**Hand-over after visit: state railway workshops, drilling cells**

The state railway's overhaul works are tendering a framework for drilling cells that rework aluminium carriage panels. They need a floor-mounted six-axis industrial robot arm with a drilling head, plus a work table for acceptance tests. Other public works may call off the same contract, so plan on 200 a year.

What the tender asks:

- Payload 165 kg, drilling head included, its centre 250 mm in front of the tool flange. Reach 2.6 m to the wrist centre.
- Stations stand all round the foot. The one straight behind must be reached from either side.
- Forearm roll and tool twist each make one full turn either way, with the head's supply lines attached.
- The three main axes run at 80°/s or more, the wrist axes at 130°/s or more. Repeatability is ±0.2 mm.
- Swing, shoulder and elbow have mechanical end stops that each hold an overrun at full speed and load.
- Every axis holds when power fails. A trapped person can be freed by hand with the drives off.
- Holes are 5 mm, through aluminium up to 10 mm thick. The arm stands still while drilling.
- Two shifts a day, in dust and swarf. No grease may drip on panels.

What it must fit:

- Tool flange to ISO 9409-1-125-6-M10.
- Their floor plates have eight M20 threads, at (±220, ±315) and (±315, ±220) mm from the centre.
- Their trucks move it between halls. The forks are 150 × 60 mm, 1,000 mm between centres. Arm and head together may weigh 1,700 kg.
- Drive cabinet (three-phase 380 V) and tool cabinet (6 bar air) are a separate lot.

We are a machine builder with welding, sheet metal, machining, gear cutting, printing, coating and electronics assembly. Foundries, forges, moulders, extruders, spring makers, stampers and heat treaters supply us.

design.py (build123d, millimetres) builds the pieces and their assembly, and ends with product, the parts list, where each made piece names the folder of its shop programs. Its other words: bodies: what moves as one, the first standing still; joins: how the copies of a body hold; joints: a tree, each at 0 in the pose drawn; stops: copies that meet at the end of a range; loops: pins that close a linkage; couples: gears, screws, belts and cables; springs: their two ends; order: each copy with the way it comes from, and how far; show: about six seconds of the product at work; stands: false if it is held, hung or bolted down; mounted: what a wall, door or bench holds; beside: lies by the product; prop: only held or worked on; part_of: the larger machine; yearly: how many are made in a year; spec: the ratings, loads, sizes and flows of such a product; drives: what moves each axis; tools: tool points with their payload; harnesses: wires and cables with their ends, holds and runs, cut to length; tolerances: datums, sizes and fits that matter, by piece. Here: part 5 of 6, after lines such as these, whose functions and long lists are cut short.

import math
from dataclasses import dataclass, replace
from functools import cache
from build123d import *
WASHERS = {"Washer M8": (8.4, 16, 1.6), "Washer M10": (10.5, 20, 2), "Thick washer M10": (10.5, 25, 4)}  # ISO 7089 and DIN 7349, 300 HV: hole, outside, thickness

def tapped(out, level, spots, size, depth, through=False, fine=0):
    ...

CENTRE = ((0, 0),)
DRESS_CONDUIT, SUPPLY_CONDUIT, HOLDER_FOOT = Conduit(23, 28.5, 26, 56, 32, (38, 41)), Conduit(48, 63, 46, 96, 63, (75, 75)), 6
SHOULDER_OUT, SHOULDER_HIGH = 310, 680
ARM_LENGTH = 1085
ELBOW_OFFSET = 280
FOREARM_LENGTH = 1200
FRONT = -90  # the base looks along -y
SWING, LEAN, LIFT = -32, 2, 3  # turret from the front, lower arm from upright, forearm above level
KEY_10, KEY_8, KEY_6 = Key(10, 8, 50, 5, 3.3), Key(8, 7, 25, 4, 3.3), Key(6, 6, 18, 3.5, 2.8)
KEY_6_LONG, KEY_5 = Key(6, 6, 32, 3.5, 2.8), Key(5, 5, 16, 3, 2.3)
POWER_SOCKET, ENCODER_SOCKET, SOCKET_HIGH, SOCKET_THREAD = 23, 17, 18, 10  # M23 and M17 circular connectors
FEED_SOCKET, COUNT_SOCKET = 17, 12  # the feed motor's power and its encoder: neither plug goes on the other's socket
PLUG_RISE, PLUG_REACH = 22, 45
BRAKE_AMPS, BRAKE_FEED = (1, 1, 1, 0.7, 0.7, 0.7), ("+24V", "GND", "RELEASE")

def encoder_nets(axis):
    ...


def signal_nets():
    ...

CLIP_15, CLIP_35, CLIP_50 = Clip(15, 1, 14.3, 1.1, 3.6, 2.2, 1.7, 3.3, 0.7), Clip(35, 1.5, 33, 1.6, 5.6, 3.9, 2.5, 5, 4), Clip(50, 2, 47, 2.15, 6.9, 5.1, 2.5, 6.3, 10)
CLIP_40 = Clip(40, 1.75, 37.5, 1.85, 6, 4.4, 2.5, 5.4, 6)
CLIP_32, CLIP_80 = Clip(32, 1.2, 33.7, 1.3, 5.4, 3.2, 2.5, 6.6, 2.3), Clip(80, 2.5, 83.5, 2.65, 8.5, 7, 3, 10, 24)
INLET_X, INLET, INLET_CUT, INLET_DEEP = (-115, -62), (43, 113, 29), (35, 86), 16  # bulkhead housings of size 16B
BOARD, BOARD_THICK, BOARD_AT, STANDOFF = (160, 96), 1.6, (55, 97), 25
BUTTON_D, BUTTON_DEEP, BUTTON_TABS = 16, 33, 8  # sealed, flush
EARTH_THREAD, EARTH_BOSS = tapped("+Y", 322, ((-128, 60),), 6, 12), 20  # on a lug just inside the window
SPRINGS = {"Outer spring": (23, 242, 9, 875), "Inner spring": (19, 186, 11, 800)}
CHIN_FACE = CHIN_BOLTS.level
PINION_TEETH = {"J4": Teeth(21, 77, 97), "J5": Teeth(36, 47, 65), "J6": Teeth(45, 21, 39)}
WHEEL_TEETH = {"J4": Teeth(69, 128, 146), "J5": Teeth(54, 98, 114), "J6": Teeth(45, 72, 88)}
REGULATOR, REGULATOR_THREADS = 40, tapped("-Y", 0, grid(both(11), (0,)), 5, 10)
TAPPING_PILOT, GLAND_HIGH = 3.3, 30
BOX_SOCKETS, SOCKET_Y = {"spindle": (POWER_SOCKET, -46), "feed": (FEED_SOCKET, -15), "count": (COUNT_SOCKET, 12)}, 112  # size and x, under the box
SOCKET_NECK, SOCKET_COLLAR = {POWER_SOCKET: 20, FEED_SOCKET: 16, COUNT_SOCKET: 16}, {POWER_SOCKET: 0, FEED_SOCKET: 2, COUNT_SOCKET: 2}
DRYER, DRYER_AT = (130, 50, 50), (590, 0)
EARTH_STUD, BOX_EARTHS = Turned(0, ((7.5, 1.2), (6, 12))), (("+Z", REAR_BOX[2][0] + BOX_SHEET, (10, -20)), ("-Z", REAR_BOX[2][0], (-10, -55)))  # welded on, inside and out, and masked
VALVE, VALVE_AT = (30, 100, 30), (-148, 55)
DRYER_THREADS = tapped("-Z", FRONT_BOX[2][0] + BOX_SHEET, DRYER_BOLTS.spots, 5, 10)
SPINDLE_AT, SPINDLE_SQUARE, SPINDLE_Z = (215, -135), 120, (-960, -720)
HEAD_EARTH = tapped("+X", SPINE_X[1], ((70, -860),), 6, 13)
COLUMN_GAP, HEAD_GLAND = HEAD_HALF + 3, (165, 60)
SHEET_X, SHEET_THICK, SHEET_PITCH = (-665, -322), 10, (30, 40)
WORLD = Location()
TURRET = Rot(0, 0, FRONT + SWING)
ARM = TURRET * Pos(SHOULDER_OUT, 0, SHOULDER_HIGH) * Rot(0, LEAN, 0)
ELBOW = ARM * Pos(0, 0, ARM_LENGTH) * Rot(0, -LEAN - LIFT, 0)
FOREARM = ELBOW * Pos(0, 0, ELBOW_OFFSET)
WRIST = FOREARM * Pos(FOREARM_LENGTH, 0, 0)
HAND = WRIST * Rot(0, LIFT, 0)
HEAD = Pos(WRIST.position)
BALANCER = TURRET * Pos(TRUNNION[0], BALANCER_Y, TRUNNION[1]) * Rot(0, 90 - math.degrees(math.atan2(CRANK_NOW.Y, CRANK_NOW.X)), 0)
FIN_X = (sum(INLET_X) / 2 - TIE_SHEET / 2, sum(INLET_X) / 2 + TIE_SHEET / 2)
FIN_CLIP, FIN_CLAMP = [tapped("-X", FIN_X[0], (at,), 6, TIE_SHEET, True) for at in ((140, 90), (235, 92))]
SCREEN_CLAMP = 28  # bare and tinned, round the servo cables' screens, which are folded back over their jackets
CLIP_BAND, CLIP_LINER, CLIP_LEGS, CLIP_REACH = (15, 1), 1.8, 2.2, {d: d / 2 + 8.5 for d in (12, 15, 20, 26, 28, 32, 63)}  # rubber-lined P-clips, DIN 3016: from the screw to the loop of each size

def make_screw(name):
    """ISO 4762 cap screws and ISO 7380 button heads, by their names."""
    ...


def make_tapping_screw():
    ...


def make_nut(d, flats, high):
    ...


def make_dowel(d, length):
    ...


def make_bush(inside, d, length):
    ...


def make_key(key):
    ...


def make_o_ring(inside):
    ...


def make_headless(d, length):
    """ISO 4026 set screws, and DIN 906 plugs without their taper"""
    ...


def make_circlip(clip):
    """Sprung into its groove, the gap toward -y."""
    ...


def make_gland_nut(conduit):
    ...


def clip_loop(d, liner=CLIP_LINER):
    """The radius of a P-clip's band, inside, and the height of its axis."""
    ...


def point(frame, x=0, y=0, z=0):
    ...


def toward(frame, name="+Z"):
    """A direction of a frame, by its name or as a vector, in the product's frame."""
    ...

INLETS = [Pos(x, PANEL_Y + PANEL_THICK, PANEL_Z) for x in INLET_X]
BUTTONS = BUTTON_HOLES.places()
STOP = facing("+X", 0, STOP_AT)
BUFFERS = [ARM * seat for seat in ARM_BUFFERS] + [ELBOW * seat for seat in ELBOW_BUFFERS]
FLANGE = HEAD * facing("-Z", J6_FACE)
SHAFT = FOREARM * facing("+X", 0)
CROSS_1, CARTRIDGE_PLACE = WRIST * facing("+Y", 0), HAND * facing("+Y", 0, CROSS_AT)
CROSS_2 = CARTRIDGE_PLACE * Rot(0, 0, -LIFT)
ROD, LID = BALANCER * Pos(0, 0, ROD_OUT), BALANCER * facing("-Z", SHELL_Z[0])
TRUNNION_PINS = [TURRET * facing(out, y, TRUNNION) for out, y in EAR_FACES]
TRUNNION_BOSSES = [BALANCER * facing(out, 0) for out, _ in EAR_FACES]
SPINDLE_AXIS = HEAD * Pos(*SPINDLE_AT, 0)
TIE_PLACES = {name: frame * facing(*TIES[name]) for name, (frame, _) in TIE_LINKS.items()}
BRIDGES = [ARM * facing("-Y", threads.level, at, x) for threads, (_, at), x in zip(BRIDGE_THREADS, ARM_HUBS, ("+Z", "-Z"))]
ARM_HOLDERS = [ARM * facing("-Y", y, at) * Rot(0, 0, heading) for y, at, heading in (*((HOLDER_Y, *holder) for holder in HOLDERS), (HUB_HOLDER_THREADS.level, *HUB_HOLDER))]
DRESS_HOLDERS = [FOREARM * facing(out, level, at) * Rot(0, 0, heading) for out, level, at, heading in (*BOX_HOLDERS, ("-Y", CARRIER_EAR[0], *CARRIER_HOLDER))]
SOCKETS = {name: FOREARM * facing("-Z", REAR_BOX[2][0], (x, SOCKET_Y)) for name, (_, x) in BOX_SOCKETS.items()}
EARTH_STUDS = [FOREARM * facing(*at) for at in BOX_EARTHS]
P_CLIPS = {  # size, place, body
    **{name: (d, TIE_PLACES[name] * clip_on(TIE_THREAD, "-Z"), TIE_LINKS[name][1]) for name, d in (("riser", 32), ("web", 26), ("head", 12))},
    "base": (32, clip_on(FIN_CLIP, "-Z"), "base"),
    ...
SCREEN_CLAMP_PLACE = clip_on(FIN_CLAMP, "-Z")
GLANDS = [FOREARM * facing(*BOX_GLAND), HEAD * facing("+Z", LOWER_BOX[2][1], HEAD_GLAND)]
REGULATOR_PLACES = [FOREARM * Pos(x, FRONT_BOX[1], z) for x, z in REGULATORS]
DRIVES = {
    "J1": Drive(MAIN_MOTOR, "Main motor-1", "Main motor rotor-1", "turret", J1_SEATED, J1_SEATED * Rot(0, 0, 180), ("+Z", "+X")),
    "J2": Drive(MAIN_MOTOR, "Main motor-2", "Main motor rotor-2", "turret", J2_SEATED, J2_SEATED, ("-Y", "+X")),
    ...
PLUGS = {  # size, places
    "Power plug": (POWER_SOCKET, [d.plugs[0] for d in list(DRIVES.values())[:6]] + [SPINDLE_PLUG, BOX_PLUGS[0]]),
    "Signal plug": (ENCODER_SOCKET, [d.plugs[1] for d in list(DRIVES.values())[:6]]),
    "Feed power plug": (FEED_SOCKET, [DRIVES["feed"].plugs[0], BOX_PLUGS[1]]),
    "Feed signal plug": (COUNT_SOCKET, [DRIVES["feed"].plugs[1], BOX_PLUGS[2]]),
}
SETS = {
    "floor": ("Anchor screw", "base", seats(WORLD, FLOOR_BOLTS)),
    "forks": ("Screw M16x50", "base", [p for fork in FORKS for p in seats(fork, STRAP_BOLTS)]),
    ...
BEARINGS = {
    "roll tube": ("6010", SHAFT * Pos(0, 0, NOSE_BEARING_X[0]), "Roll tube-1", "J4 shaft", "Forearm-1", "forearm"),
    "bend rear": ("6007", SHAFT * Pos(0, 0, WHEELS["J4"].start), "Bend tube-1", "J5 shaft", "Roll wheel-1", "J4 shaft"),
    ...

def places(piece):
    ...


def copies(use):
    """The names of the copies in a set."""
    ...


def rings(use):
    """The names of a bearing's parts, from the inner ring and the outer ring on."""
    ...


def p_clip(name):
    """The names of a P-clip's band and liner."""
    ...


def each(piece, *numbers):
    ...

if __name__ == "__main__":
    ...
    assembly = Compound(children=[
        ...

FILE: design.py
        *[place * make_circlip(CLIP_80) for place in places("Bore circlip 80")],  # Bore circlip 80
        *[place * make_screw("ISO7380 M5x10") for place in places("Button screw M5x10")],  # Button screw M5x10
        *[place * make_screw("ISO7380 M6x12") for place in places("Button screw M6x12")],  # Button screw M6x12
        *[place * make_screw("ISO7380 M8x20") for place in places("Button screw M8x20")],  # Button screw M8x20
        *[place * make_dowel(6, 16) for place in places("Dowel 6x16")],  # Dowel 6x16
        *[place * make_dowel(8, 20) for place in places("Dowel 8x20")],  # Dowel 8x20
        *[place * make_dowel(10, 20) for place in places("Dowel 10x20")],  # Dowel 10x20
        *[place * make_headless(16, 10) for place in places("Drain plug")],  # Drain plug
        *[place * make_gland_nut(DRESS_CONDUIT) for place in places("Gland nut")],  # Gland nut
        *[place * make_gland_nut(SUPPLY_CONDUIT) for place in places("Large gland nut")],  # Large gland nut
        *[place * make_headless(10, 8) for place in places("Grease plug")],  # Grease plug
        *[place * make_key(KEY_5) for place in places("Key 5x16")],  # Key 5x16
        *[place * make_key(KEY_6) for place in places("Key 6x18")],  # Key 6x18
        *[place * make_key(KEY_6_LONG) for place in places("Key 6x32")],  # Key 6x32
        *[place * make_key(KEY_8) for place in places("Key 8x25")],  # Key 8x25
        *[place * make_key(KEY_10) for place in places("Key 10x50")],  # Key 10x50
        *[place * make_nut(6, 10, 5.2) for place in places("Nut M6")],  # Nut M6
        *[place * make_o_ring(105) for place in places("O-ring 105")],  # O-ring 105
        *[place * make_o_ring(110) for place in places("O-ring 110")],  # O-ring 110
        *[place * make_o_ring(114) for place in places("O-ring 114")],  # O-ring 114
        *[place * make_o_ring(145) for place in places("O-ring 145")],  # O-ring 145
        *[place * make_o_ring(199) for place in places("O-ring 199")],  # O-ring 199
        *[place * make_o_ring(315) for place in places("O-ring 315")],  # O-ring 315
        *[place * make_o_ring(395) for place in places("O-ring 395")],  # O-ring 395
        *[place * make_nut(BUTTON_D, 18, 3) for place in places("Push button nut")],  # Push button nut
        *[place * make_screw("ISO4762 M3x8") for place in places("Screw M3x8")],  # Screw M3x8
        *[place * make_screw("ISO4762 M4x8") for place in places("Screw M4x8")],  # Screw M4x8
        *[place * make_screw("ISO4762 M4x10") for place in places("Screw M4x10")],  # Screw M4x10
        *[place * make_screw("ISO4762 M4x16") for place in places("Screw M4x16")],  # Screw M4x16
        *[place * make_screw("ISO4762 M4x35") for place in places("Screw M4x35")],  # Screw M4x35
        *[place * make_screw("ISO4762 M5x12") for place in places("Screw M5x12")],  # Screw M5x12
        *[place * make_screw("ISO4762 M5x16") for place in places("Screw M5x16")],  # Screw M5x16
        *[place * make_screw("ISO4762 M6x10") for place in places("Screw M6x10")],  # Screw M6x10
        *[place * make_screw("ISO4762 M6x12") for place in places("Screw M6x12")],  # Screw M6x12
        *[place * make_screw("ISO4762 M6x14") for place in places("Screw M6x14")],  # Screw M6x14
        *[place * make_screw("ISO4762 M6x20") for place in places("Screw M6x20")],  # Screw M6x20
        *[place * make_screw("ISO4762 M6x30") for place in places("Screw M6x30")],  # Screw M6x30
        *[place * make_screw("ISO4762 M6x35") for place in places("Screw M6x35")],  # Screw M6x35
        *[place * make_screw("ISO4762 M8x16") for place in places("Screw M8x16")],  # Screw M8x16
        *[place * make_screw("ISO4762 M8x20") for place in places("Screw M8x20")],  # Screw M8x20
        *[place * make_screw("ISO4762 M8x25") for place in places("Screw M8x25")],  # Screw M8x25
        *[place * make_screw("ISO4762 M8x30") for place in places("Screw M8x30")],  # Screw M8x30
        *[place * make_screw("ISO4762 M8x35") for place in places("Screw M8x35")],  # Screw M8x35
        *[place * make_screw("ISO4762 M8x40") for place in places("Screw M8x40")],  # Screw M8x40
        *[place * make_screw("ISO4762 M8x50") for place in places("Screw M8x50")],  # Screw M8x50
        *[place * make_screw("ISO4762 M8x60") for place in places("Screw M8x60")],  # Screw M8x60
        *[place * make_screw("ISO4762 M10x20") for place in places("Screw M10x20")],  # Screw M10x20
        *[place * make_screw("ISO4762 M10x30") for place in places("Screw M10x30")],  # Screw M10x30
        *[place * make_screw("ISO4762 M10x35") for place in places("Screw M10x35")],  # Screw M10x35
        *[place * make_screw("ISO4762 M10x40") for place in places("Screw M10x40")],  # Screw M10x40
        *[place * make_screw("ISO4762 M10x90") for place in places("Screw M10x90")],  # Screw M10x90
        *[place * make_screw("ISO4762 M12x30") for place in places("Screw M12x30")],  # Screw M12x30
        *[place * make_screw("ISO4762 M12x35") for place in places("Screw M12x35")],  # Screw M12x35
        *[place * make_screw("ISO4762 M12x60") for place in places("Screw M12x60")],  # Screw M12x60
        *[place * make_screw("ISO4762 M12x70") for place in places("Screw M12x70")],  # Screw M12x70
        *[place * make_screw("ISO4762 M12x80") for place in places("Screw M12x80")],  # Screw M12x80
        *[place * make_screw("ISO4762 M12x120") for place in places("Screw M12x120")],  # Screw M12x120
        *[place * make_screw("ISO4762 M16x50") for place in places("Screw M16x50")],  # Screw M16x50
        *[place * make_screw("ISO4762 M16x55") for place in places("Screw M16x55")],  # Screw M16x55
        *[place * make_headless(5, 6) for place in places("Set screw M5x6")],  # Set screw M5x6
        *[place * make_headless(6, 10) for place in places("Set screw M6x10")],  # Set screw M6x10
        *[place * make_headless(8, 12) for place in places("Set screw M8x12")],  # Set screw M8x12
        *[place * make_circlip(CLIP_15) for place in places("Shaft circlip 15")],  # Shaft circlip 15
        *[place * make_circlip(CLIP_35) for place in places("Shaft circlip 35")],  # Shaft circlip 35
        *[place * make_circlip(CLIP_40) for place in places("Shaft circlip 40")],  # Shaft circlip 40
        *[place * make_circlip(CLIP_50) for place in places("Shaft circlip 50")],  # Shaft circlip 50
        *[place * make_screw("ISO4762 M8x20") for place in places("Sheet screw")],  # Sheet screw
        *[place * make_nut(SOCKET_NECK[FEED_SOCKET], 19, 4) for place in places("Small socket nut")],  # Small socket nut
        *[place * make_nut(SOCKET_NECK[POWER_SOCKET], 24, 5) for place in places("Socket nut")],  # Socket nut
        *[place * make_nut(3, 5.5, STANDOFF) for place in places("Standoff")],  # Standoff
        *[place * make_tapping_screw() for place in places("Tapping screw")],  # Tapping screw
        *[place * make_bush(*WASHERS["Thick washer M10"]) for place in places("Thick washer M10")],  # Thick washer M10
        *[place * make_bush(*WASHERS["Washer M8"]) for place in places("Washer M8")],  # Washer M8
        *[place * make_bush(*WASHERS["Washer M10"]) for place in places("Washer M10")],  # Washer M10
    ])

# ================================================================ product

ORANGE, YELLOW, WHITE, BLACK, GREY = "#e8932f paint", "#fbd312 paint", "#efedf2 paint", "#1f1d21 paint", "#55525c paint"
IRON, CAST_ALLOY, GEAR_STEEL, SHAFT_STEEL = "ductile iron", "aluminium A356", "case-hardening steel 16MnCr5", "alloy steel 42CrMo4"
SHEET_STEEL, MILD_STEEL, WELD_STEEL, ALLOY = "steel DC01", "mild steel S235", "structural steel S355", "aluminium 6061-T6"


def made(material, finish, *names, **more):
    return {name: {"folder": name.lower().replace(" ", "_"), "material": material, "finish": finish, **more} for name in names}


def bought(name, grams, finish="bright steel", material="steel C45", **more):
    return {"bought": name, "grams": grams, "finish": finish, "material": material, **more}


def female(*patterns):
    return [{"male": False, "d": h.d, "pitch": h.pitch, "from": point(p), "to": point(p, z=-h.depth)} for h in patterns if h.kind == "tapped" for p in h.places()]


def male(d, pitch, place, length):
    return {"male": True, "d": d, "pitch": pitch, "from": point(place), "to": point(place, z=-length)}


def motor_pieces(name, motor):
    return {name: bought(motor.name, 750 * motor.kg, BLACK, threads=[male(d, 1, place, SOCKET_THREAD) for d, place in motor.sockets]),
            f"{name} rotor": bought(motor.name, 250 * motor.kg, threads=female(motor.end_thread))}


def reducer_pieces(name, reducer, finish, *input_threads):
    case, carrier, inner = [1000 * kg for kg in reducer.kg]
    return {f"{name} reducer case": bought(reducer.name, case, finish), f"{name} reducer carrier": bought(reducer.name, carrier, threads=female(reducer.carrier_bolts)),
            f"{name} reducer input": bought(reducer.name, inner, threads=female(*input_threads))}


def conduit_pieces(conduit, holder, gland, nut):
    """Each is its piece's name and its grams."""
    size, d, look = conduit.size, conduit.thread, ("black plastic", "PA6")
    return {holder[0]: bought(f"conduit holder with clamp, size {size}", holder[1], *look),
            gland[0]: bought(f"conduit gland M{d}x1.5, size {size}", gland[1], *look, threads=[male(d, 1.5, WORLD, 12)]),
            nut[0]: bought(f"hex lock nut M{d}x1.5", nut[1], *look, threads=female(tapped("-Z", 0, CENTRE, d, 7, True, 1.5)))}


def reducer(name, number=1, parts=("case", "carrier", "input")):
    return [f"{name} reducer {part}-{number}" for part in parts]


def hinge(name, on, moves, place, axis="+Z", **more):
    return {"name": name, "type": "hinge", "on": on, "moves": moves, "at": point(place), "axis": toward(place, axis), **more}


def runs(body, on, place, axis="+Z"):
    return hinge(body, on, body, place, axis)


def couple(follows, drive, ratio, *between, **more):
    return {"follows": follows, "drive": drive, "ratio": ratio, "between": list(between), **more}


def spur_couple(follows, drive, axis):
    name = {"J4": "Roll", "J5": "Bend", "J6": "Twist"}[axis]
    return couple(follows, drive, -WHEEL_TEETH[axis].count / PINION_TEETH[axis].count, f"{name} pinion-1", f"{name} wheel-1")


def put(names, frame=None, side="+Z", travel=60):
    step = {"put": [names] if isinstance(names, str) else list(names)}
    return step if frame is None else {**step, "from": toward(frame, side), "travel": travel}


def lead(name, frame, *moves):
    """A step of several straight moves, from the piece's place outward."""
    return {"put": [name], "path": [[round(v * Vector(move).length, 3) for v in toward(frame, move)] for move in moves]}


def fit(*uses, singly=False, far=12):
    """The steps that put sets of small parts in, each along its own axis; far is the way of those that are neither headed screws nor dowels."""
    steps = []
    for use in uses:
        piece, _, spots = SETS[use]
        travel = float(piece.split("x")[-1]) + 2 if piece.startswith(("Screw", "Button", "Dowel")) else 45 if piece.endswith("screw") else far
        for side in dict.fromkeys(tuple(toward(p)) for p in spots):
            names = [name for name, p in zip(copies(use), spots) if tuple(toward(p)) == side]
            steps += [{"put": lot, "from": list(side), "travel": travel} for lot in ([[name] for name in names] if singly else [names])]
    return steps


def clips(*names):
    return [step for name in names for step in (put(p_clip(name), P_CLIPS[name][1], travel=15), *fit(f"{name} P-clip"))]


def plug_steps(name, *numbers):
    return [put(f"{name}-{n}", PLUGS[name][1][n - 1], travel=12) for n in numbers]


def group(name, *steps):
    return {"group": name, "steps": list(steps)}


def motor_steps(axis, pinion, washer=None):
    """A motor gets its key, pinion and O-ring on the bench, then goes into its seat."""
    drive = DRIVES[axis]
    return [group(f"{axis} motor", put([drive.case, drive.rotor, *drive.bearings]), *fit(f"{axis} motor seal", f"{axis} motor key"), put(pinion, drive.shaft, travel=80),
                  *([put(washer, drive.shaft, travel=10)] if washer else []), *fit(f"{axis} pinion")),
            put(f"@{axis} motor", drive.place, "-Z", 160), *fit(f"{axis} motor")]


def cartridge_steps(n, housing, place):
    """A cross shaft with its two bearings, its thrust rings and its mitre gear."""
    return [group(f"cartridge {n}", put(housing), put(rings(f"cross {n} inner"), place, "-Z", 15), put(f"Cross shaft-{n}", place, travel=80), put(rings(f"cross {n} outer"), place, travel=30),
                  put(f"Long thrust ring-{n}", place, "-Z", 30), put(f"Short thrust ring-{n}", place, travel=25), *fit(f"cross shaft {n} mitre key", f"cross shaft {n} spur key"),
                  put(f"Small mitre gear-{n + 1}", place, "-Z", 25), *fit(f"cross shaft {n} set screw")),
            put(f"@cartridge {n}", place, travel=80)]


def over_hole(column, row):
    """The axes' angles that set the head, upright and square, over another hole of the test sheet."""
    x, y, z = WRIST.position + Vector(column * SHEET_PITCH[0], row * SHEET_PITCH[1])
    swing = math.degrees(math.atan2(y, x)) - FRONT - SWING
    out, up, forearm = math.hypot(x, y) - SHOULDER_OUT, z - SHOULDER_HIGH, math.hypot(FOREARM_LENGTH, ELBOW_OFFSET)
    lean = math.atan2(out, up) - math.acos((out**2 + up**2 + ARM_LENGTH**2 - forearm**2) / (2 * ARM_LENGTH * math.hypot(out, up)))
    lift = math.atan2(up - ARM_LENGTH * math.cos(lean), out - ARM_LENGTH * math.sin(lean)) - math.atan2(ELBOW_OFFSET, FOREARM_LENGTH)
    shoulder, bend = math.degrees(lean) - LEAN, math.degrees(lift) - LIFT
    return {"J1": swing, "J2": shoulder, "J3": -shoulder - bend, "J5": bend, "J6": swing}


def drilling(hole):
    return [{"move": {"feed": feed, "spindle": 720 * (2 * hole + k)}, "seconds": 0.5} for k, feed in ((-1, -22), (0, 45))]


ORDER = [
    group("fork 1", put("Fork strap-1"), put("Fork pocket-1", WORLD)), group("fork 2", put("Fork strap-2"), put("Fork pocket-2", WORLD)),
    group("fork 3", put("Fork strap-3"), put("Fork pocket-3", WORLD)), group("fork 4", put("Fork strap-4"), put("Fork pocket-4", WORLD)),
    # swing: the reducer goes into the upturned turret, and both onto the base while that hangs on the lift table
    group("swing reducer", put(reducer("Swing")), *fit("J1 seal"), put("Swing wheel-1", WORLD, travel=20), *fit("J1 wheel")),
    group("turret", put("Turret-1"), put("Stop dog-1", WORLD, "-Z"), put("Tube seal-1", WORLD, "-Z", 80), put("@swing reducer", WORLD, "-Z", 70), *fit("J1 case", "turret ports")),
    group("cable tube", put("Cable tube-1"), *fit("tube seal", far=215)),
    group("stop slide", put("Stop slide-1"), put("Stop bush-1", STOP)),
    group("foot", put("Base-1"), *fit("base plugs", "grease outlet"), put("@stop slide", WORLD, travel=90), put(each("Crush tube", 1, 2), WORLD, travel=90), put("Stop rod-1", STOP, travel=410), *fit("stop clips", "crush tubes"),
          put("@turret", WORLD, travel=90), *fit("J1 carrier"), put("@cable tube", WORLD, "-Z", 260), *fit("cable tube"), put("Base pan-1", WORLD, "-Z", 20), *fit("base pan")),
    put("@foot"), *fit("floor", singly=True), *[put(f"@fork {n}", WORLD, travel=20) for n in (1, 2, 3, 4)], *fit("forks", singly=True),
    put("Tie bracket-1", TIE_PLACES["riser"]), put("Tie bracket-2", TIE_PLACES["web"]), put("Shoulder outrigger-1", WORLD), *fit("riser tie", "web tie", "shoulder outrigger"),
    put("Lead bracket-1", TIE_PLACES["J2 leads"]), *fit("J2 leads tie"),
    *motor_steps("J1", "Swing pinion-1", "Large washer-1"),
    # shoulder
    group("shoulder reducer", put(reducer("Arm", 1, ("case", "carrier"))), *fit("J2 seal", far=50)), put("@shoulder reducer", TURRET, "-Y", 70), *fit("J2 case"),
    group("arm", put("Lower arm-1"), *[put(f"Buffer-{n}", BUFFERS[n - 1], travel=25) for n in (1, 2)]), put("@arm", TURRET, "-Y", 40), *fit("J2 carrier"),
    *motor_steps("J2", "Arm reducer long input-1"),
    # balancer, closed in a press
    group("rod", put("Balancer rod-1"), put("Balancer piston-1", ROD, "-Z", 55), *fit("piston lock", far=15), put("Piston bush-1", ROD, "-Z", 25)),
    group("lid", put("Balancer lid-1"), put("Guide tube-1", BALANCER, travel=40)),
    group("balancer", put("Balancer shell-1"), put("Balancer head-1", BALANCER, travel=25), *[put(f"Trunnion boss-{n + 1}", place, travel=10) for n, place in enumerate(TRUNNION_BOSSES)],
          *[put(f"Trunnion bush-{n + 1}", place, travel=40) for n, place in enumerate(TRUNNION_BOSSES)], put("Rod bush-1", BALANCER, travel=50),
          *[put(f"{name}-1", BALANCER, "-Z", 640) for name in SPRINGS], put("@rod", BALANCER, "-Z", 790), put("@lid", BALANCER, "-Z", 490), *fit("balancer lid"),
          put(["Rod end-1", "Rod end ball-1"], BALANCER, travel=40)),
    put("@balancer", BALANCER, "-Z", 200), *[put(f"Trunnion pin-{n + 1}", place, travel=80) for n, place in enumerate(TRUNNION_PINS)], *fit("trunnions"),
    put("Crank pin-1", ARM, "-Y", 100), put("Large washer-2", ARM, "+Y", 10), *fit("crank pin", "jack plugs"),
    # elbow
    group("elbow reducer", put(reducer("Arm", 2, ("case", "carrier"))), *fit("J3 seal", far=50)),
    group("elbow", put("Elbow housing-1"), put("@elbow reducer", ELBOW, "-Y", 70), *fit("J3 case", "elbow ports", "elbow front", "motor plate dowels"),
          *[put(f"Buffer-{n}", BUFFERS[n - 1], travel=25) for n in (3, 4)]),
    put("@elbow", ELBOW, "+Y", 40), *fit("J3 carrier"), put("Lead bracket-2", TIE_PLACES["J3 leads"]), *fit("J3 leads tie"), *motor_steps("J3", "Arm reducer input-1"),
    # wrist, on the bench
    group("twist shaft", put("Twist shaft-1"), put(rings("twist middle"), SHAFT, "-Z", 980), put(copies("J6 front clip"), SHAFT, "-Z", 580), put("Shaft steady-1", SHAFT, "-Z", 580),
          *fit("J6 rear clip", far=560), put(rings("twist front"), SHAFT, travel=35), put("Short thrust ring-3", SHAFT, travel=25), *fit("J6 front key"), put("Small mitre gear-1", SHAFT, travel=25), *fit("J6 shaft set screw")),
    group("bend tube", put("Bend tube-1"), put(rings("bend middle"), SHAFT, "-Z", 900), *fit("J5 middle clip", far=885)),
    group("idler", put("Wrist idler-1"), put(rings("idler"), HAND, "-Y", 18), *fit("idler clip")),
    group("gear cover", put("Gear cover-1"), put("@idler", HAND, "-Y", 30), put("Idler washer-1", HAND, "-Y", 12), *fit("idler")),
    group("tilting housing", put("Tilting housing-1"), put("Bend seal-1", HAND, "+Y", 30)),
    group("roll reducer", put(reducer("Roll")), *fit("J4 seal", far=40)),
    group("bend reducer", put(reducer("Bend")), put(copies("J5 seal")[0], HAND, "+Y", 80), put(copies("J5 seal")[1], HAND, "-Y", 12), put("Large thrust ring-2", HAND, "+Y", 45),
          *fit("J5 input key"), put("Large mitre gear-2", HAND, "+Y", 45), *fit("J5 input set screw")),
    group("twist reducer", put(reducer("Twist")), *fit("J6 seal", far=35), put("Short thrust ring-4", HAND, travel=25), *fit("J6 input key"), put("Small mitre gear-4", HAND, travel=25),
          *fit("J6 input set screw")),
    *(cartridge_1 := cartridge_steps(1, "Wrist trunnion-1", CROSS_1))[:1], *(cartridge_2 := cartridge_steps(2, "Bearing cartridge-1", CROSS_2))[:1],
    group("wrist", put("Wrist adapter-1"), put("@bend tube", SHAFT, "-Z", 200), put(rings("bend front"), SHAFT, travel=50),
          put("@roll reducer", SHAFT, "-Z", 890), *fit("J4 carrier"), put("Large thrust ring-1", SHAFT, travel=35), *fit("J5 front key"), put("Large mitre gear-1", SHAFT, travel=35),
          *fit("J5 shaft set screw"), put("@twist shaft", SHAFT, travel=1120), put(rings("twist rear"), SHAFT, "-Z", 30),
          *fit("wrist dowels"), put("Wrist body-1", SHAFT, travel=175), *fit("wrist body"), put("@tilting housing", HAND, "-Z", 320),
          # the trunnion's bearing lines the housing up before the reducer's screws are tightened
          put("@bend reducer", HAND, "-Y", 95), cartridge_1[1], *fit("wrist trunnion"), put(rings("trunnion"), HAND, "+Y", 35),
          *fit("J5 carrier"), put("Round cover-1", HAND, "-Y", 15), *fit("round cover washers", "round cover", "wrist port"), cartridge_2[1], *fit("cartridge"),
          put(each("Wrist spur", 1, 2), HAND, "+Y", 20), *fit("spur 1 clip", "spur 2 clip", "cover dowels"), put("@gear cover", HAND, "+Y", 25), *fit("gear cover"),
          put("@twist reducer", HAND, "-Z", 50), *fit("J6 case"), put("Tool flange-1", FLANGE, travel=10), *fit("tool flange", "body ports", "hand ports")),
    # forearm with its nested shafts
    group("roll tube", put("Roll tube-1"), *fit("J4 front clip", far=725)),
    group("forearm", put("Forearm-1"), put(rings("roll tube"), SHAFT, "-Z", 30), *fit("nose clip", "bell ports"), *fit("root seal", far=90), put("@roll tube", SHAFT, travel=790),
          put("Roll seal-1", SHAFT, travel=75), *fit("J4 front key"), *fit("J4 rear clip", far=50), *fit("J4 rear key"), put("Roll wheel-1", SHAFT, "-Z", 50), put("@wrist", SHAFT, travel=870), *fit("J4 case", singly=True),
          put(copies("J5 rear clip"), SHAFT, "-Z", 75), put(rings("bend rear"), SHAFT, "-Z", 80), *fit("J5 rear key"), put("Bend wheel-1", SHAFT, "-Z", 70), *fit("J5 wheel clip", far=35),
          put("Short thrust ring-5", SHAFT, "-Z", 25), *fit("J6 rear key"), put("Twist wheel-1", SHAFT, "-Z", 35), *fit("J6 wheel clip"), {"put": ["Forearm sleeve-1"], "in_place": "wound"}),
    put("@forearm", SHAFT, travel=220), *fit("forearm root washers", "forearm root", singly=True), put("Motor plate-1", SHAFT, "-Z", 20), *fit("motor plate washers", "motor plate"),
    put("Tie bracket-3", TIE_PLACES["motors"]), *fit("motors tie"),
    *motor_steps("J4", "Roll pinion-1", "Small washer-1"), *motor_steps("J5", "Bend pinion-1", "Small washer-2"), *motor_steps("J6", "Twist pinion-1", "Small washer-3"),
    # the harness is laid, and its clips are closed round it
    put("Elbow outrigger-1", ELBOW, "-Y"), *fit("elbow outrigger"), put("Lead bar-1", ELBOW), *fit("lead bar"), *plug_steps("Power plug", *range(1, 7)), *plug_steps("Signal plug", *range(1, 7)),
    put("Plate gasket-1", WORLD, "+Y", 20), *clips("riser", "web", "J2 leads", "shoulder", "elbow", "motors", "bar", "J3 leads"),
    *(step for n, name in ((1, "arm foot"), (2, "arm head")) for step in (
        group(f"bridge {n}", put(f"Harness bridge-{n}"), *clips(name)), lead(f"@bridge {n}", BRIDGES[n - 1], (0, 0, 22), (-95, 0, 0), (0, 0, 200)))), *fit("bridges"),
    # its lower end hangs out of the base's window, and is clamped, plugged and earthed there
    group("connector plate", put("Connector plate-1"), put("Harness fin-1", WORLD, "-Y", 10), put(["Power inlet-1", "Signal inlet-1"], WORLD, "+Y", 25), *fit("inlets"),
          put(copies("standoffs"), WORLD, "-Y", 10), *fit("standoff screws"), put(each("Push button", *range(1, len(BUTTONS) + 1)), WORLD, "+Y", 40), *fit("button nuts", far=35),
          put("Base board-1", WORLD, "-Y", 30), *fit("board"), put("Screen clamp-1", SCREEN_CLAMP_PLACE, travel=15), *fit("screen clamp"), *clips("base")),
    *fit("earth"), put("@connector plate", WORLD, "+Y", 260), *fit("connector plate"), put("Hatch gasket-1", WORLD, "+Y", 20), put("Battery hatch-1", WORLD, "+Y", 20), *fit("hatch"),
    # the tool's supply and the boxes
    put("Hub plate-1", ARM, "-Y"), *fit("hub plate"), put(each("Large conduit holder", 1, 2, 3), ARM, "-Y"), *fit("arm holders"),
    put("Elbow panel-1", ELBOW, "+X", 20), *fit("elbow panel"), put("Air valve-1", ELBOW, "+X", 20), *fit("valve"),
    group("front box", put("Box carrier-1"), put("Front box-1", FOREARM), put("Air dryer-1", FOREARM, travel=110), *fit("dryer"), put(each("Regulator", 1, 2), FOREARM, "+Y"), *fit("regulators"),
          put("Grommet-1", FOREARM, "+Y", 10)),
    put("Clamp saddle-1", FOREARM), put("Clamp cap-1", FOREARM, "-Z", 110), *fit("clamp washers", "clamp"), put("@front box", FOREARM), *fit("front box"),
    put("Conduit holder-3", FOREARM, "-Y"), *fit("ear holder"),
    group("front lid", put("Front box lid-1"), put("Blind grommet-1", FOREARM, "+X", 10), put("Grommet-2", FOREARM, "-X", 10), put(each("Conduit holder", 1, 2), FOREARM), *fit("lid holders", "lid holder nuts")),
    group("rear box", put("Rear box-1"), *[put(f"Earth stud-{n}", stud, travel=15) for n, stud in enumerate(EARTH_STUDS, 1)],
          put(["Panel socket-1", "Small panel socket-1", "Encoder panel socket-1"], FOREARM, "-Z", 15), *fit(*(f"{name} socket nut" for name in SOCKETS), "box earth nuts"),
          put(["Power plug-8", "Feed power plug-2", "Feed signal plug-2"], FOREARM, "-Z", 12)),
    put(each("Box post", 1, 2) + each("Long box post", 1, 2), FOREARM), put("@rear box", FOREARM), *fit("rear box", "rear box front"),
    put("Large conduit gland-1", GLANDS[0], travel=20), put(each("Grommet", 3, 4), FOREARM, "-Y", 10), *fit("box gland nut"), *clips("drop"),
    # drilling head
    group("spindle", put(["Spindle-1", "Spindle rotor-1"]), put("Slide plate-1", HEAD, "-X", 20), *fit("spindle")),
    group("column", put("Head spine-1"), put(each("Head rib", 1, 2), HEAD, "-X", 20), *fit("spine", "head earth", "spine dowels", "rail dowels"),
          put(["Feed rail-1", "Feed carriage-1", "Feed screw-1"], HEAD, "+X", 20), *fit("feed rail", "slide dowels"),
          group("feed motor", put(["Feed motor-1", "Feed motor rotor-1"]), *fit("feed motor key")), put("@feed motor", HEAD, travel=40), *fit("feed motor"),
          put("@spindle", HEAD, "+X", 30), *fit("slide plate")),
    *fit("head dowel"), put("Centring ring-1", HEAD, "-Z", 15), put("Head plate-1", HEAD, "-Z", 20), *fit("head washers", "head"), put("@column", HEAD, "-Z", 30), *fit("head plate"), put("Column cover-1", HEAD, "-X", 270), *fit("column cover"),
    group("spindle cover", put("Spindle cover roof-1"), put(each("Cover cleat", 1, 2), HEAD), put("Spindle cover-1", HEAD, "-Z"), put("Conduit gland-1", HEAD, travel=20), *fit("head gland nut")),
    put("@spindle cover", HEAD, "-Z", 480), group("head clip", put("Tie bracket-4"), *clips("head")), lead("@head clip", HEAD, (10, 0, 0), (0, 0, -340)), *fit("head tie"),
    *plug_steps("Power plug", 7), *plug_steps("Feed signal plug", 1), *plug_steps("Feed power plug", 1),
    # covers go on once the harnesses lie
    put("@front lid", FOREARM, travel=110), *fit("front lid", singly=True), put("Rear box lid-1", FOREARM, travel=120), *fit("rear lid", singly=True), put("Blind grommet-2", FOREARM, "+X", 10),
    group("head floor", put("Head floor-1"), put(each("Cover stay", 1, 2), HEAD), *fit("stays")), put("@head floor", HEAD, "-Z", 170), *fit("head floor", "spindle cover"),
    group("feed cover", put("Feed cover-1"), put("Feed cover roof-1", HEAD)), lead("@feed cover", HEAD, (20, -0.5, 0), (0, 0, 45), (250, 0, 0)), *fit("feed cover"),

    put("Chuck-1", HEAD, "-Z", 20), put("Drill-1", HEAD, "-Z", 25),
    group("table", put("Work table-1"), put("Test sheet-1", WORLD), *fit("test sheet")), put("@table", WORLD, "-Y", 600),
]

BODIES = {
    "base": ["Base-1"],
    "stop slide": ["Stop slide-1", "Stop bush-1"],
    "turret": ["Turret-1", "Stop dog-1", "Swing reducer case-1", "Tube seal-1", "Arm reducer case-1", "Shoulder outrigger-1", "Lead bracket-1", *each("Main motor", 1, 2), *each("Trunnion pin", 1, 2), *each("Tie bracket", 1, 2),
               *each("Power plug", 1, 2), *each("Signal plug", 1, 2)],
    "lower arm": ["Lower arm-1", *each("Buffer", 1, 2), "Crank pin-1", "Large washer-2", "Rod end ball-1", *each("Arm reducer carrier", 1, 2), *each("Harness bridge", 1, 2),
                  "Hub plate-1", *each("Large conduit holder", 1, 2, 3)],
    "forearm": ["Elbow housing-1", "Arm reducer case-2", "Elbow motor-1", "Motor plate-1", "Forearm-1", "Forearm sleeve-1", "Roll seal-1", *each("Buffer", 3, 4), "Roll reducer case-1", "Elbow panel-1", "Air valve-1",
                "Clamp saddle-1", "Clamp cap-1", "Box carrier-1", "Front box-1", "Front box lid-1", "Air dryer-1", "Rear box-1", "Rear box lid-1", "Tie bracket-3", "Elbow outrigger-1", *each("Wrist motor", 1, 2, 3), *each("Wrist motor bearing", 1, 2, 4),
                *each("Regulator", 1, 2), *each("Grommet", 1, 2, 3, 4), *each("Box post", 1, 2), *each("Long box post", 1, 2), *each("Conduit holder", 1, 2, 3), "Large conduit gland-1", "Panel socket-1", *each("Power plug", 3, 4, 5, 6, 8),
                *each("Signal plug", 3, 4, 5, 6), "Feed power plug-2", "Feed signal plug-2", "Small panel socket-1", "Encoder panel socket-1",
                *each("Earth stud", 1, 2), *each("Blind grommet", 1, 2), "Lead bracket-2", "Lead bar-1"],
    "wrist": ["Wrist body-1", "Wrist adapter-1", "Wrist trunnion-1", "Roll reducer carrier-1", "Bend reducer carrier-1"],
    "hand": ["Tilting housing-1", "Bend seal-1", "Bend reducer case-1", "Round cover-1", "Gear cover-1", "Bearing cartridge-1", "Idler washer-1", "Twist reducer case-1"],
    "head": ["Tool flange-1", "Twist reducer carrier-1", "Centring ring-1", "Head plate-1", "Head spine-1", "Head floor-1", "Feed rail-1", "Feed motor-1", "Column cover-1", "Spindle cover-1", "Spindle cover roof-1",
             "Feed cover-1", "Feed cover roof-1", "Conduit gland-1", "Tie bracket-4", *each("Head rib", 1, 2), *each("Cover stay", 1, 2), *each("Cover cleat", 1, 2), "Feed power plug-1", "Feed signal plug-1"],
    "slide": ["Feed carriage-1", "Slide plate-1", "Spindle-1", "Power plug-7"],
    "spindle": ["Spindle rotor-1", "Chuck-1", "Drill-1"],
    "balancer": ["Balancer shell-1", "Balancer head-1", "Balancer lid-1", "Guide tube-1", "Rod bush-1", *(f"{name}-1" for name in SPRINGS), *each("Trunnion boss", 1, 2), *each("Trunnion bush", 1, 2)],
    "balancer rod": ["Balancer rod-1", "Balancer piston-1", "Piston bush-1", "Rod end-1"],
    "J1 input": ["Swing reducer input-1", "Swing wheel-1"],
    "J1 rotor": ["Main motor rotor-1", "Swing pinion-1", "Large washer-1"],
    "J2 rotor": ["Main motor rotor-2", "Arm reducer long input-1"],
    "J3 rotor": ["Elbow motor rotor-1", "Arm reducer input-1"],
    "J4 rotor": ["Wrist motor rotor-1", "Roll pinion-1", "Small washer-1"],
    "J5 rotor": ["Wrist motor rotor-2", "Bend pinion-1", "Small washer-2"],
    "J6 rotor": ["Wrist motor rotor-3", "Twist pinion-1", "Small washer-3"],
    "J4 shaft": ["Roll tube-1", "Roll wheel-1", "Roll reducer input-1"],
    "J5 shaft": ["Bend tube-1", "Bend wheel-1", "Large mitre gear-1", "Large thrust ring-1", "Bearing 6802 balls-2"],
    "J6 shaft": ["Twist shaft-1", "Twist wheel-1", "Small mitre gear-1", "Shaft steady-1", *each("Short thrust ring", 3, 5)],
    "J5 input": ["Bend reducer input-1", "Large mitre gear-2", "Large thrust ring-2"],
    "cross shaft 1": ["Cross shaft-1", "Small mitre gear-2", "Wrist spur-1", "Long thrust ring-1", "Short thrust ring-1"],
    "idler": ["Wrist idler-1"],
    "cross shaft 2": ["Cross shaft-2", "Small mitre gear-3", "Wrist spur-2", "Long thrust ring-2", "Short thrust ring-2"],
    "J6 input": ["Twist reducer input-1", "Small mitre gear-4", "Short thrust ring-4"],
    # The wrist is a differential: a shaft or rotor turns in one hinge by the sum of several axes' shares. Here each further share has a hinge and a couple of its own,
    # with a bearing as its body
    "J5 rotor with J4": ["Wrist motor bearing-3"], "J6 rotor with J4": ["Wrist motor bearing-5"], "J6 rotor with J5": ["Wrist motor bearing-6"], "J6 shaft with J5": ["Bearing 6802 balls-1"],
    "feed rotor": ["Feed motor rotor-1", "Feed screw-1"],
}
for use, (_, body, _) in SETS.items():
    BODIES[body] += copies(use)
for name, (_, _, body) in P_CLIPS.items():
    BODIES[body] += p_clip(name)
for use, (_, _, _, inner_body, _, outer_body) in BEARINGS.items():
    BODIES[inner_body].append(rings(use)[0])
    BODIES[outer_body].append(rings(use)[1])

PRESSED = [
    # one ring of each bearing is pressed, and the other slides
    *((rings(use)[1], housing) if use in ("bend rear", "twist rear", "idler") else (rings(use)[0], shaft) for use, (_, _, shaft, _, housing, _) in BEARINGS.items()),
    ("Roll seal-1", "Forearm-1"), ("Bend seal-1", "Tilting housing-1"), ("Stop dog-1", "Turret-1"), ("Stop bush-1", "Stop slide-1"),
    ("Tube seal-1", "Turret-1"), ("Rod bush-1", "Balancer head-1"), ("Piston bush-1", "Balancer piston-1"), ("Guide tube-1", "Balancer lid-1"),
    ("Trunnion bush-1", "Trunnion boss-1"), ("Trunnion bush-2", "Trunnion boss-2"),
    *((pin, seat) for use, seat in (("wrist dowels", "Wrist adapter-1"), ("cover dowels", "Tilting housing-1"), ("head dowel", "Tool flange-1"), ("motor plate dowels", "Elbow housing-1"),
                                    ("spine dowels", "Head spine-1"), ("rail dowels", "Head spine-1"), ("slide dowels", "Feed carriage-1")) for pin in copies(use)),
]
WELDED = [  # MAG fillets; TIG at the covers' corners
    *((f"Fork pocket-{n}", f"Fork strap-{n}") for n in (1, 2, 3, 4)), *((name, "Balancer shell-1") for name in ("Balancer head-1", *each("Trunnion boss", 1, 2))),
    ("Harness fin-1", "Connector plate-1"), ("Feed cover roof-1", "Feed cover-1"), *((stud, "Rear box-1") for stud in each("Earth stud", 1, 2)),
    *((name, "Spindle cover roof-1") for name in ("Spindle cover-1", *each("Cover cleat", 1, 2))),
]
SMALL = dict.fromkeys(piece for piece, _, _ in SETS.values())
FEED_UNIT, SPINDLE_UNIT, ROD_END_UNIT = "ball screw slide 100 wide, 16 x 10 lead, stroke 100", "fan-cooled motor spindle 120 square, 380 V 2.2 kW 5 A, 3.5 N m, 6000 rpm", "rod end 40 mm with sealed maintenance-free spherical bearing, PTFE fabric liner, M35x1.5"

# ---------------------------------------------------------------- wiring
# The controller stands in a cabinet of its own. Its two-channel stop circuit opens the drives' contactors and drops RELEASE, so that all brakes fall in.
#   380 V, three phases, from its six servo drives (16, 16, 15, 5, 5 and 5 A; peaks of seconds 2.5 times that): Power inlet -> six screened servo cables -> each motor's M23 plug.
#   Their screens end all round on the plugs' shells and in the screen clamp on the plated connector plate, 100 mm from the inlet; a drain wire of each goes on to a pin of its own
#   24 V 6 A from its brake supply (+24V, RELEASE, GND): Power inlet -> board J8 -> a diode each -> J9 -> the servo cables' brake pairs
#   +24V by hand: 2 A fuse -> board J10 -> ENABLE and an axis's button, both held -> that brake. Sling the arm first
#   When the mains fail, a battery in the cabinet keeps up +24V, but never RELEASE
#   5 V 1 A and six data pairs from the drives' encoder inputs: Signal inlet -> board J1 -> J2 to J7 -> six screened cables -> each encoder's M17 plug
#   3.6 V from three cells on the board keeps the encoders counting, in the same cables
#   380 V 5 A spindle inverter, 220 V 2.8 A feed drive with its brake, its encoder and that one's backup cell, 24 V for the air valve, and air at 6 bar come from the tool cabinet:
#   harness Tool supply -> the valve, and three sockets under the rear box -> Dress -> spindle and feed motor


def hold(frame, at, along, **how):
    return {**how, "at": point(frame, *at), "along": toward(frame, along)}


def clipped(name, **how):
    d, place, _ = P_CLIPS[name]
    return hold(place, (-CLIP_REACH[d], 0, clip_loop(d)[1]), "+Y", by=p_clip(name)[1], **how)


def clipped_later(name):
    return clipped(name, after=copies(f"{name} P-clip")[0])


def by_the_fin(y, **how):
    """A place on the axis of the screen clamp."""
    return hold(WORLD, (FIN_X[0] - clip_loop(SCREEN_CLAMP, 0)[1], y, FIN_CLAMP.spots[0][1] + CLIP_REACH[SCREEN_CLAMP]), "+Y", **how)


def end(on, by, frame, at, out, **more):
    return {"on": on, "by": by, "at": point(frame, *at), "out": toward(frame, out), **more}


def plug_end(on, kind, number, poles, **more):
    size, spots = PLUGS[f"{kind} plug"]
    return end(on, f"M{size} {poles}", spots[number - 1], (PLUG_REACH, 0, PLUG_RISE), "+X", drawn=f"{kind} plug-{number}", keyed="by its size and the length of its lead", **more)


def inlet_end(name, place, amps):
    return end("Connector plate-1", "heavy-duty 40", place, (0, -INLET_DEEP, 0), "-Y", drawn=f"{name} inlet-1", amps=amps, mm2=4, keyed="by coding pins")


def via(frame, *spots):
    return [point(frame, *at) for at in spots]


def covered(cover, *run):
    return {"via": list(run), "cover": cover}


def hose(start, to):
    return {"kind": "black PU hose 8x5", "d": 8, "from": start, "to": to}


def socket_end(name, copy, poles):
    return end(copy, f"M{BOX_SOCKETS[name][0]} {poles}", SOCKETS[name], (0, 0, -12), "-Z", drawn=copy, fitted_in_place=True)


def stud_end(number, out):
    return end(f"Earth stud-{number}", "ring M6", EARTH_STUDS[number - 1], (0, 0, EARTH_STUD.outside[0][1]), out)


def motor_cores(axis, amps, brake=0):
    """Net, pin of the motor's plug, colour and amps."""
    cores = [(f"U{axis}", 1, "brown", amps), (f"V{axis}", 4, "black", amps), (f"W{axis}", 3, "grey", amps), ("PE", 2, "green-yellow", 0)]
    return cores + [(f"BRAKE{axis}", 5, "red", brake), ("GND", 6, "white", brake)] * bool(brake)


def insulation(size):
    """The large motors' cables run warm in the bundle, and have heat-resistant cores."""
    return "PTFE " * (size > 1)


def servo_cable(axis, size, amps, brake, start, to, first=0):
    cores = [[net, str(first + pin), str(pin), colour + " 0.5 mm2" * (pin > 4), load] for net, pin, colour, load in motor_cores(axis, amps, brake)]
    cores.append([f"SCREEN M{axis}", "shell" if start.endswith(" out") else str(first + 7), "shell", "clear", 0])
    return {"kind": f"4x{size}{'+2x0.5' * bool(brake)} {insulation(size)}screened torsion robot cable 600 V", "d": SERVO_CABLES[size, bool(brake)], "from": start, "to": to, "cores": cores}


def servo_tails(n, size, amps):
    """The cores and the drain wire of a servo cable from the end of its jacket, in the base, to the inlet and to the board."""
    ends = [*(f"power.{4 * n - 3 + k}" for k in range(4)), f"X9.{n}", f"X9.{n + 6}"]
    cores = [[net, there, f"jackets.{7 * n - 7 + pin}", f"{0.5 if pin > 4 else size} mm2 {colour} {insulation(size)}flex 600 V", load]
             for there, (net, pin, colour, load) in zip(ends, motor_cores(n, amps, BRAKE_AMPS[n - 1]))]
    return [*cores, [f"SCREEN M{n}", f"power.{30 + n}", f"jackets.{7 * n}", "1 mm2 clear flex 600 V"]]


def encoder_cable(axis, start, to, first=0):
    cores = [[net, str(first + k), str(k), colour, 0.15] for k, (net, colour) in enumerate(zip(encoder_nets(axis), ENCODER_COLOURS), 1)]
    return {"kind": "7x0.14 screened twisted-pair torsion robot cable", "d": 5.5, "from": start, "to": to, "cores": cores}


def tool_cables(starts, firsts=(0, 0, 0)):
    return [servo_cable(" SPINDLE", 1, 5, 0, starts[0], "spindle", firsts[0]), servo_cable(" FEED", 0.5, 2.8, 0.3, starts[1], "feed", firsts[1]), encoder_cable("F", starts[2], "count", firsts[2])]


def earth_wire(start, to, size=2.5):
    return ["PE", start, to, f"{size} mm2 green-yellow flex 600 V"]


DRESS_COVER, SUPPLY_COVER = [f"conduit {conduit.size}" for conduit in (DRESS_CONDUIT, SUPPLY_CONDUIT)]
MOTOR_WIRES = ((3.3, 16), (3.3, 16), (3.3, 15), (1, 5), (1, 5), (1, 5))  # mm2 (3.3 is AWG 12), amps
SERVO_CABLES = {(3.3, True): 11, (1, True): 9, (1, False): 7.5, (0.5, True): 7.2}  # across, by the cores' size and the brake pair
ENCODER_COLOURS = ("red", "black", "orange", "blue", "white", "brown", "grey")
ENCODER_LEADS, BUTTON_LEADS = (110, 120, 135, 145, 160, 180), (105, 85, 70, 60, 70, 85, 105)

HARNESSES = [
    # From the base's clip to the riser's the twelve cables lie loose and greased, so that each twists by itself over the whole loop: 135 degrees a metre, where the thickest bear 164.
    # The same loop lets the connector plate come out with its fin
    {"name": "Robot", "after": "Plate gasket-1",
     "ends": {"power": inlet_end("Power", INLETS[0], 16), "jackets": by_the_fin(255, by="strip"),
              "earth": end(copies("earth")[0], "ring M6", EARTH_THREAD.places()[0], (0, 0, 0), "+X", after=copies("earth")[0]),
              **{f"X{n}": {"board": "Base board-1", "ref": f"J{n}", "keyed": "by the label of its lead"} for n in range(2, 10)},
              **{f"M{n}": plug_end(DRIVES[f"J{n}"].case, "Power", n, 8, fitted_in_place=True) for n in range(1, 7)},
              **{f"E{n}": plug_end(DRIVES[f"J{n}"].case, "Signal", n, 8, fitted_in_place=True) for n in range(1, 7)}},
     "holds": {**{name: clipped_later(name) for name in P_CLIPS if name not in ("drop", "head")},
               "board fork": by_the_fin(188), "screens": by_the_fin(FIN_CLAMP.spots[0][0], by="Screen clamp-1", after=copies("screen clamp")[0]), "inlet fork": by_the_fin(275),
               "brake fork": hold(WORLD, (-55, 258, 145), "+X"), "encoder fork": hold(WORLD, (-35, 215, 105), (4, 1, -1)),
               "turret fork": hold(TURRET, (0, 7, 580), "+Z"), "shoulder fork": hold(TURRET, (174, 205, 590), "+Y"),
               "right fork": hold(FOREARM, (-58, -108, 114), (-5, 6, 1)), "left fork": hold(FOREARM, (-126, 160, 67), "-Z"), "elbow fork": hold(ELBOW, (-165, 155, -12), "-Z")},
     "runs": [["base", 48, "board fork", 47, "screens", 20, "jackets", 20, "inlet fork", 66, "power"],
              ["inlet fork", 400, *via(WORLD, (-150, 270, 80), (-120, 200, 40), (-60, 230, 35), (-60, 300, 55)), "earth"],
              covered("ties", "inlet fork", 90, *via(WORLD, (-88, 285, 145)), "brake fork"), ["brake fork", 75, "X8"], ["brake fork", 110, "X9"],
              covered("ties", "board fork", 82, "encoder fork"), *(["encoder fork", long, f"X{n}"] for n, long in enumerate(ENCODER_LEADS, 2)),
              ["base", 1330, *via(WORLD, (-130, -100, 95), (0, -255, 70), (130, -130, 60), (50, -20, 75), (0, 0, 200), (0, 0, 400)), "riser", 35, "turret fork"],
              ["turret fork", 112, "M1"], ["turret fork", 330, *via(TURRET, (60, 30, 770)), "E1"],
              ["turret fork", 385, *via(TURRET, (25, 8, 660), (110, 25, 665), (165, 100, 605)), "J2 leads", 30, "shoulder fork", 145, "M2"], ["shoulder fork", 195, "E2"],
              covered("braid", "turret fork", 365, *via(TURRET, (0, -77, 678)), "web"),
              covered("sleeve", "web", 375, *via(TURRET, (5, -230, 410), (70, -325, 400)), "shoulder", 630, *via(TURRET, (315, -340, 490), (335, -330, 680)), "arm foot"),
              covered("braid", "arm foot", 685, *via(ARM, (60, -290, 540)), "arm head"),
              covered("sleeve", "arm head", 800, *via(ELBOW, (-70, -335, -70), (-165, -375, 40), (-120, -375, 160), (30, -360, 215)), "elbow", 345, *via(FOREARM, (85, -320, 150), (45, -235, 140)), "motors"),
              covered("braid", "motors", 63, "right fork", 210, *via(FOREARM, (-115, -35, 155)), "bar", 152, "left fork"), ["right fork", 195, "M5"], ["right fork", 240, "E4"],
              ["right fork", 520, *via(FOREARM, (-170, -70, 105), (-290, -90, 75), (-325, -90, -10), (-290, -90, -90)), "M4"],
              ["left fork", 190, "E5"], ["left fork", 360, *via(FOREARM, (-215, 185, -120)), "E6"], ["left fork", 200, *via(FOREARM, (-80, 155, -25)), "M6"],
              ["left fork", 350, *via(FOREARM, (-135, 195, -80)), "J3 leads", 32, "elbow fork", 185, "M3"], ["elbow fork", 170, "E3"]],
     "wires": [*(tail for n, sizes in enumerate(MOTOR_WIRES, 1) for tail in servo_tails(n, *sizes)), earth_wire("power.PE", "earth.1", 4),
               *([net, f"power.{25 + k}", f"X8.{k}", f"1 mm2 {colour} flex 600 V", sum(BRAKE_AMPS)] for k, (net, colour) in enumerate(zip(BRAKE_FEED, ("red", "white", "orange")), 1))],
     "cables": [*(servo_cable(n, *sizes, BRAKE_AMPS[n - 1], "jackets", f"M{n}", 7 * n - 7) for n, sizes in enumerate(MOTOR_WIRES, 1)), *(encoder_cable(n, f"X{n + 1}", f"E{n}") for n in range(1, 7))]},
    {"name": "Signal link", "after": copies("board")[-1],
     "ends": {"signal": inlet_end("Signal", INLETS[1], 10), "X1": {"board": "Base board-1", "ref": "J1"}},
     "runs": [["signal", 335, *via(WORLD, (-45, 260, 95), (30, 232, 40), (100, 250, 50)), "X1"]],
     "cables": [{"kind": "15x0.25 screened twisted-pair cable", "d": 8.5, "from": "signal", "to": "X1",
                 "cores": [[net, str(k), str(k), {"A": "blue", "B": "white", "N": "grey"}.get(net[-1], "red" if k == 1 else "black"), 0.9 if net[-1] == "V" else 0.02] for k, net in enumerate(signal_nets(), 1)]}]},
    {"name": "Buttons", "after": copies("board")[-1],
     "ends": {"X10": {"board": "Base board-1", "ref": "J10"},
              **{f"S{n}": end(f"Push button-{n + 1}", "solder", place, (0, 0, -BUTTON_DEEP), "-Z", row=toward(place, "+X"), pitch=BUTTON_TABS) for n, place in enumerate(BUTTONS)}},
     "holds": {"fork": hold(WORLD, (BOARD_AT[0], 268, 165), (-1, 2, 0))},
     "runs": [covered("ties", "X10", 70, "fork"), *(["fork", long, f"S{n}"] for n, long in enumerate(BUTTON_LEADS))],
     "wires": [["MANUAL", "X10.1", "S0.1", "0.34 mm2 red flex", 1], *(["ENABLED", f"S{n - 1}.2", f"S{n}.2", "0.34 mm2 orange flex", 1] for n in range(1, 7)),
               *([f"BRAKE{n}", f"S{n}.1", f"X10.{n + 1}", "0.34 mm2 violet flex", amps] for n, amps in enumerate(BRAKE_AMPS, 1))]},
    # The tool's supply hangs from the turret to the floor, where the cell gives it a slack loop for the swing that its work needs
    {"name": "Tool supply", "after": "Grommet-4",
     "ends": {"cabinet": {"by": "open", "body": "turret", "at": point(TURRET, 283, -345, 190), "out": [0, 0, 1]}, "earth": stud_end(1, "-Y"),
              "spindle": socket_end("spindle", "Panel socket-1", 8), "feed": socket_end("feed", "Small panel socket-1", 7), "count": socket_end("count", "Encoder panel socket-1", 8),
              "valve": end("Air valve-1", "screw", ELBOW, (CHIN_FACE + 29, VALVE_AT[0], VALVE_AT[1] + VALVE[1] / 2), "+Z", pitch=3),
              "air": end("Air valve-1", "fitting", ELBOW, (CHIN_FACE + VALVE[2], VALVE_AT[0], VALVE_AT[1] - 23), "+X")},
     "holds": {"drop": clipped_later("drop"), **{f"arm {n}": hold(place, (0, 0, SUPPLY_CONDUIT.high), "+X", by=f"Large conduit holder-{n}") for n, place in enumerate(ARM_HOLDERS, 1)},
               "gland": hold(GLANDS[0], (0, 0, GLAND_HIGH / 2 + 2), "-Z", by="Large conduit gland-1"), "fork": hold(GLANDS[0], (0, 0, -40), "-Z")},
     "runs": [covered("grey sleeve", "cabinet", 152, "drop"),
              covered(SUPPLY_COVER, "drop", 950, *via(TURRET, (300, -490, 680)), "arm 1", 258, "arm 2", 825, *via(ARM, (-130, -478, 890), (-295, -480, 1055), (-310, -483, 1165), (-235, -485, 1245)),
                      "arm 3", 1220, *via(ELBOW, (94, -492, 64), (194, -517, 72), (272, -548, 132), (304, -567, 228), (285, -564, 330), (231, -534, 413), (161, -479, 468), (96, -403, 497), (51, -310, 507)), "gland"),
              ["gland", 57, "fork", 90, "earth"], *(["fork", 270, name] for name in SOCKETS),
              ["fork", 790, *via(FOREARM, (130, -10, 250), (235, -130, 240), (290, -185, 120), (350, -160, -150)), "air"],
              ["fork", 740, *via(FOREARM, (110, -30, 225), (200, -130, 240), (225, -175, 150), (290, -150, -80)), "valve"]],
     "wires": [earth_wire("cabinet.PE", "earth.1")],
     "cables": [*tool_cables(["cabinet"] * 3, (0, 7, 14)), hose("cabinet", "air"),
                {"kind": "2x0.5 robot cable", "d": 5, "from": "cabinet", "to": "valve", "cores": [["VALVE", "22", "1", "red", 0.13], ["GND", "23", "2", "white", 0.13]]}]},
    {"name": "Air", "after": "@front box",
     "ends": {"valve": end("Air valve-1", "fitting", ELBOW, (CHIN_FACE + VALVE[2] / 2, VALVE_AT[0], VALVE_AT[1] - VALVE[1] / 2), "-Z"),
              "filter": end("Regulator-2", "fitting", REGULATOR_PLACES[1], (-REGULATOR / 2, REGULATOR / 2, 0), "-X")},
     "runs": [["valve", 690, *via(ELBOW, (320, -79, -30), (335, 20, 40), (345, 100, 130), (355, 122, 340)), "filter"]], "cables": [hose("valve", "filter")]},
    {"name": "Air link", "after": "@front box",
     "ends": {"filter": end("Regulator-2", "fitting", REGULATOR_PLACES[1], (REGULATOR / 2, REGULATOR / 2, 0), "+X"),
              "fine": end("Regulator-1", "fitting", REGULATOR_PLACES[0], (-REGULATOR / 2, REGULATOR / 2, 0), "-X")},
     "runs": [["filter", 68, "fine"]], "cables": [hose("filter", "fine")]},
    {"name": "Air to dryer", "after": "@front box",
     "ends": {"fine": end("Regulator-1", "fitting", REGULATOR_PLACES[0], (REGULATOR / 2, REGULATOR / 2, 0), "+X"),
              "dryer": end("Air dryer-1", "fitting", FOREARM, (DRYER_AT[0] + DRYER[0] / 2, 0, DRYER_THREADS.level + DRYER[2] / 2), "+X")},
     "runs": [["fine", 390, *via(FOREARM, (670, 150, 165), (735, 100, 175), (720, 25, 145)), "dryer"]], "cables": [hose("fine", "dryer")]},
    # The conduit's slack hangs in a loop beside the forearm, and winds round the wrist as J4 and J6 turn. Both reach a full turn either way, but with both near their ends it is wound too tight: the loop must still be made longer
    {"name": "Dress", "after": "@front lid",
     "ends": {"spindle out": plug_end("Panel socket-1", "Power", 8, 8), "feed out": plug_end("Small panel socket-1", "Feed power", 2, 7), "count out": plug_end("Encoder panel socket-1", "Feed signal", 2, 8),
              "spindle": plug_end("Spindle-1", "Power", 7, 8, fitted_in_place=True), "feed": plug_end("Feed motor-1", "Feed power", 1, 7, fitted_in_place=True),
              "count": plug_end("Feed motor-1", "Feed signal", 1, 8, fitted_in_place=True),
              "dryer": end("Air dryer-1", "fitting", FOREARM, (DRYER_AT[0] - DRYER[0] / 2, 0, DRYER_THREADS.level + DRYER[2] / 2), "-X", after="@front box"),
              "stud": stud_end(2, "-Y"), "earth": end(copies("head earth")[0], "ring M6", HEAD, (HEAD_EARTH.level, *HEAD_EARTH.spots[0]), "+Z"),
              "sealing air": end("Spindle-1", "fitting", SPINDLE_AXIS, (30, SPINDLE_SQUARE / 2, SPINDLE_Z[1] - 20), "+Y")},
     "holds": {"box fork": hold(FOREARM, (22, 215, 80), (4, 1, -6)), "air fork": hold(FOREARM, (305, 160, 78), (15, -3, 12)), "head fork": hold(HEAD, (*HEAD_GLAND, -700), "-Z"),
               "spine": clipped("head"), "feed fork": hold(HEAD, (185, -55, -525), (1, -2, 5)),
               **{name: hold(place, (0, 0, DRESS_CONDUIT.high), "+X", by=f"Conduit holder-{n}") for n, name, place in zip((1, 2, 3), ("lid 1", "lid 2", "side"), DRESS_HOLDERS)},
               "gland": hold(GLANDS[1], (0, 0, GLAND_HIGH / 2 + 2), "-Z", by="Conduit gland-1")},
     "runs": [*([f"{name} out", long, "box fork"] for name, long in zip(SOCKETS, (105, 92, 88))), ["stud", 315, *via(FOREARM, (15, 20, 158), (32, 100, 158), (35, 150, 152)), "box fork"],
              covered(DRESS_COVER, "box fork", 335, *via(FOREARM, (96, 210, 15), (175, 190, 12), (245, 172, 38)), "air fork", 268, *via(FOREARM, (370, 135, 150), (392, 95, 220)), "lid 1", 100, "lid 2", 530,
                      *via(FOREARM, (432, -190, 215), (385, -280, 160), (375, -312, 75), (440, -312, 22)), "side", 2950,
                      *via(FOREARM, (650, -305, -30), (770, -290, -150), (850, -290, -330), (870, -380, -520), (820, -530, -540), (790, -620, -360), (810, -590, -160), (860, -470, -10),
                           (930, -310, 70), (1000, -130, 125), (1050, 20, 105), (1075, 115, 0), (1055, 125, -170)), "gland"),
              ["dryer", 400, *via(FOREARM, (430, 15, 155), (390, 20, 160), (335, 40, 160), (290, 95, 135), (265, 145, 75)), "air fork"], ["gland", 66, "head fork", 175, "earth"],
              ["head fork", 400, *via(HEAD, (180, 60, -910)), "spindle"], ["head fork", 310, *via(HEAD, (215, 85, -790), (250, 20, -760)), "sealing air"],
              covered("braid", "head fork", 260, *via(HEAD, (166, 20, -790)), "spine", 225, "feed fork"),
              ["feed fork", 275, *via(HEAD, (200, -180, -415)), "feed"], ["feed fork", 340, *via(HEAD, (215, -190, -390)), "count"]],
     "wires": [earth_wire("stud.1", "earth.1")],
     "cables": [*tool_cables([f"{name} out" for name in SOCKETS]), hose("dryer", "sealing air")]},
]


product = {
    "name": "Six-axis industrial arm, 165 kg, with drilling head",
    "yearly": 200,
    "pieces": {
        **made("cast iron", BLACK, "Base"),
        **made(IRON, ORANGE, "Turret", "Lower arm", "Elbow housing", "Wrist body", "Tilting housing"),
        **made(CAST_ALLOY, ORANGE, "Forearm", "Gear cover"),
        **made(CAST_ALLOY, BLACK, "Clamp saddle", "Clamp cap"),
        **made(WELD_STEEL, BLACK, "Fork strap", "Fork pocket", "Shoulder outrigger", "Elbow outrigger", "Hub plate"),
        **made(WELD_STEEL, "zinc steel", "Tie bracket", "Lead bracket", "Lead bar", "Harness bridge"),
        **made(MILD_STEEL, BLACK, "Box carrier"),
        **made(MILD_STEEL, "zinc steel", "Connector plate", "Harness fin", "Cover stay", "Box post", "Long box post"),
        **made(MILD_STEEL, ORANGE, "Elbow panel"),
        **made(MILD_STEEL, YELLOW, "Cover cleat"),
        **made(SHEET_STEEL, BLACK, "Battery hatch"),
        **made("galvanised steel DX51D", "zinc steel", "Base pan"),
        **made(SHEET_STEEL, ORANGE, "Front box", "Front box lid", "Rear box", "Rear box lid"),
        **made(SHEET_STEEL, YELLOW, "Spindle cover", "Spindle cover roof", "Feed cover", "Feed cover roof"),
        **made(SHEET_STEEL, WHITE, "Column cover"),
        **made(GEAR_STEEL, "bright steel", "Swing wheel", "Swing pinion", "Roll pinion", "Bend pinion", "Twist pinion", "Roll wheel", "Bend wheel", "Twist wheel", "Wrist spur", "Wrist idler"),
        **made(SHAFT_STEEL, "bright steel", "Roll tube", "Bend tube", "Twist shaft", "Cross shaft", "Crank pin", "Trunnion pin"),
        **made(SHAFT_STEEL, "blackened steel", "Stop dog", "Stop slide"),
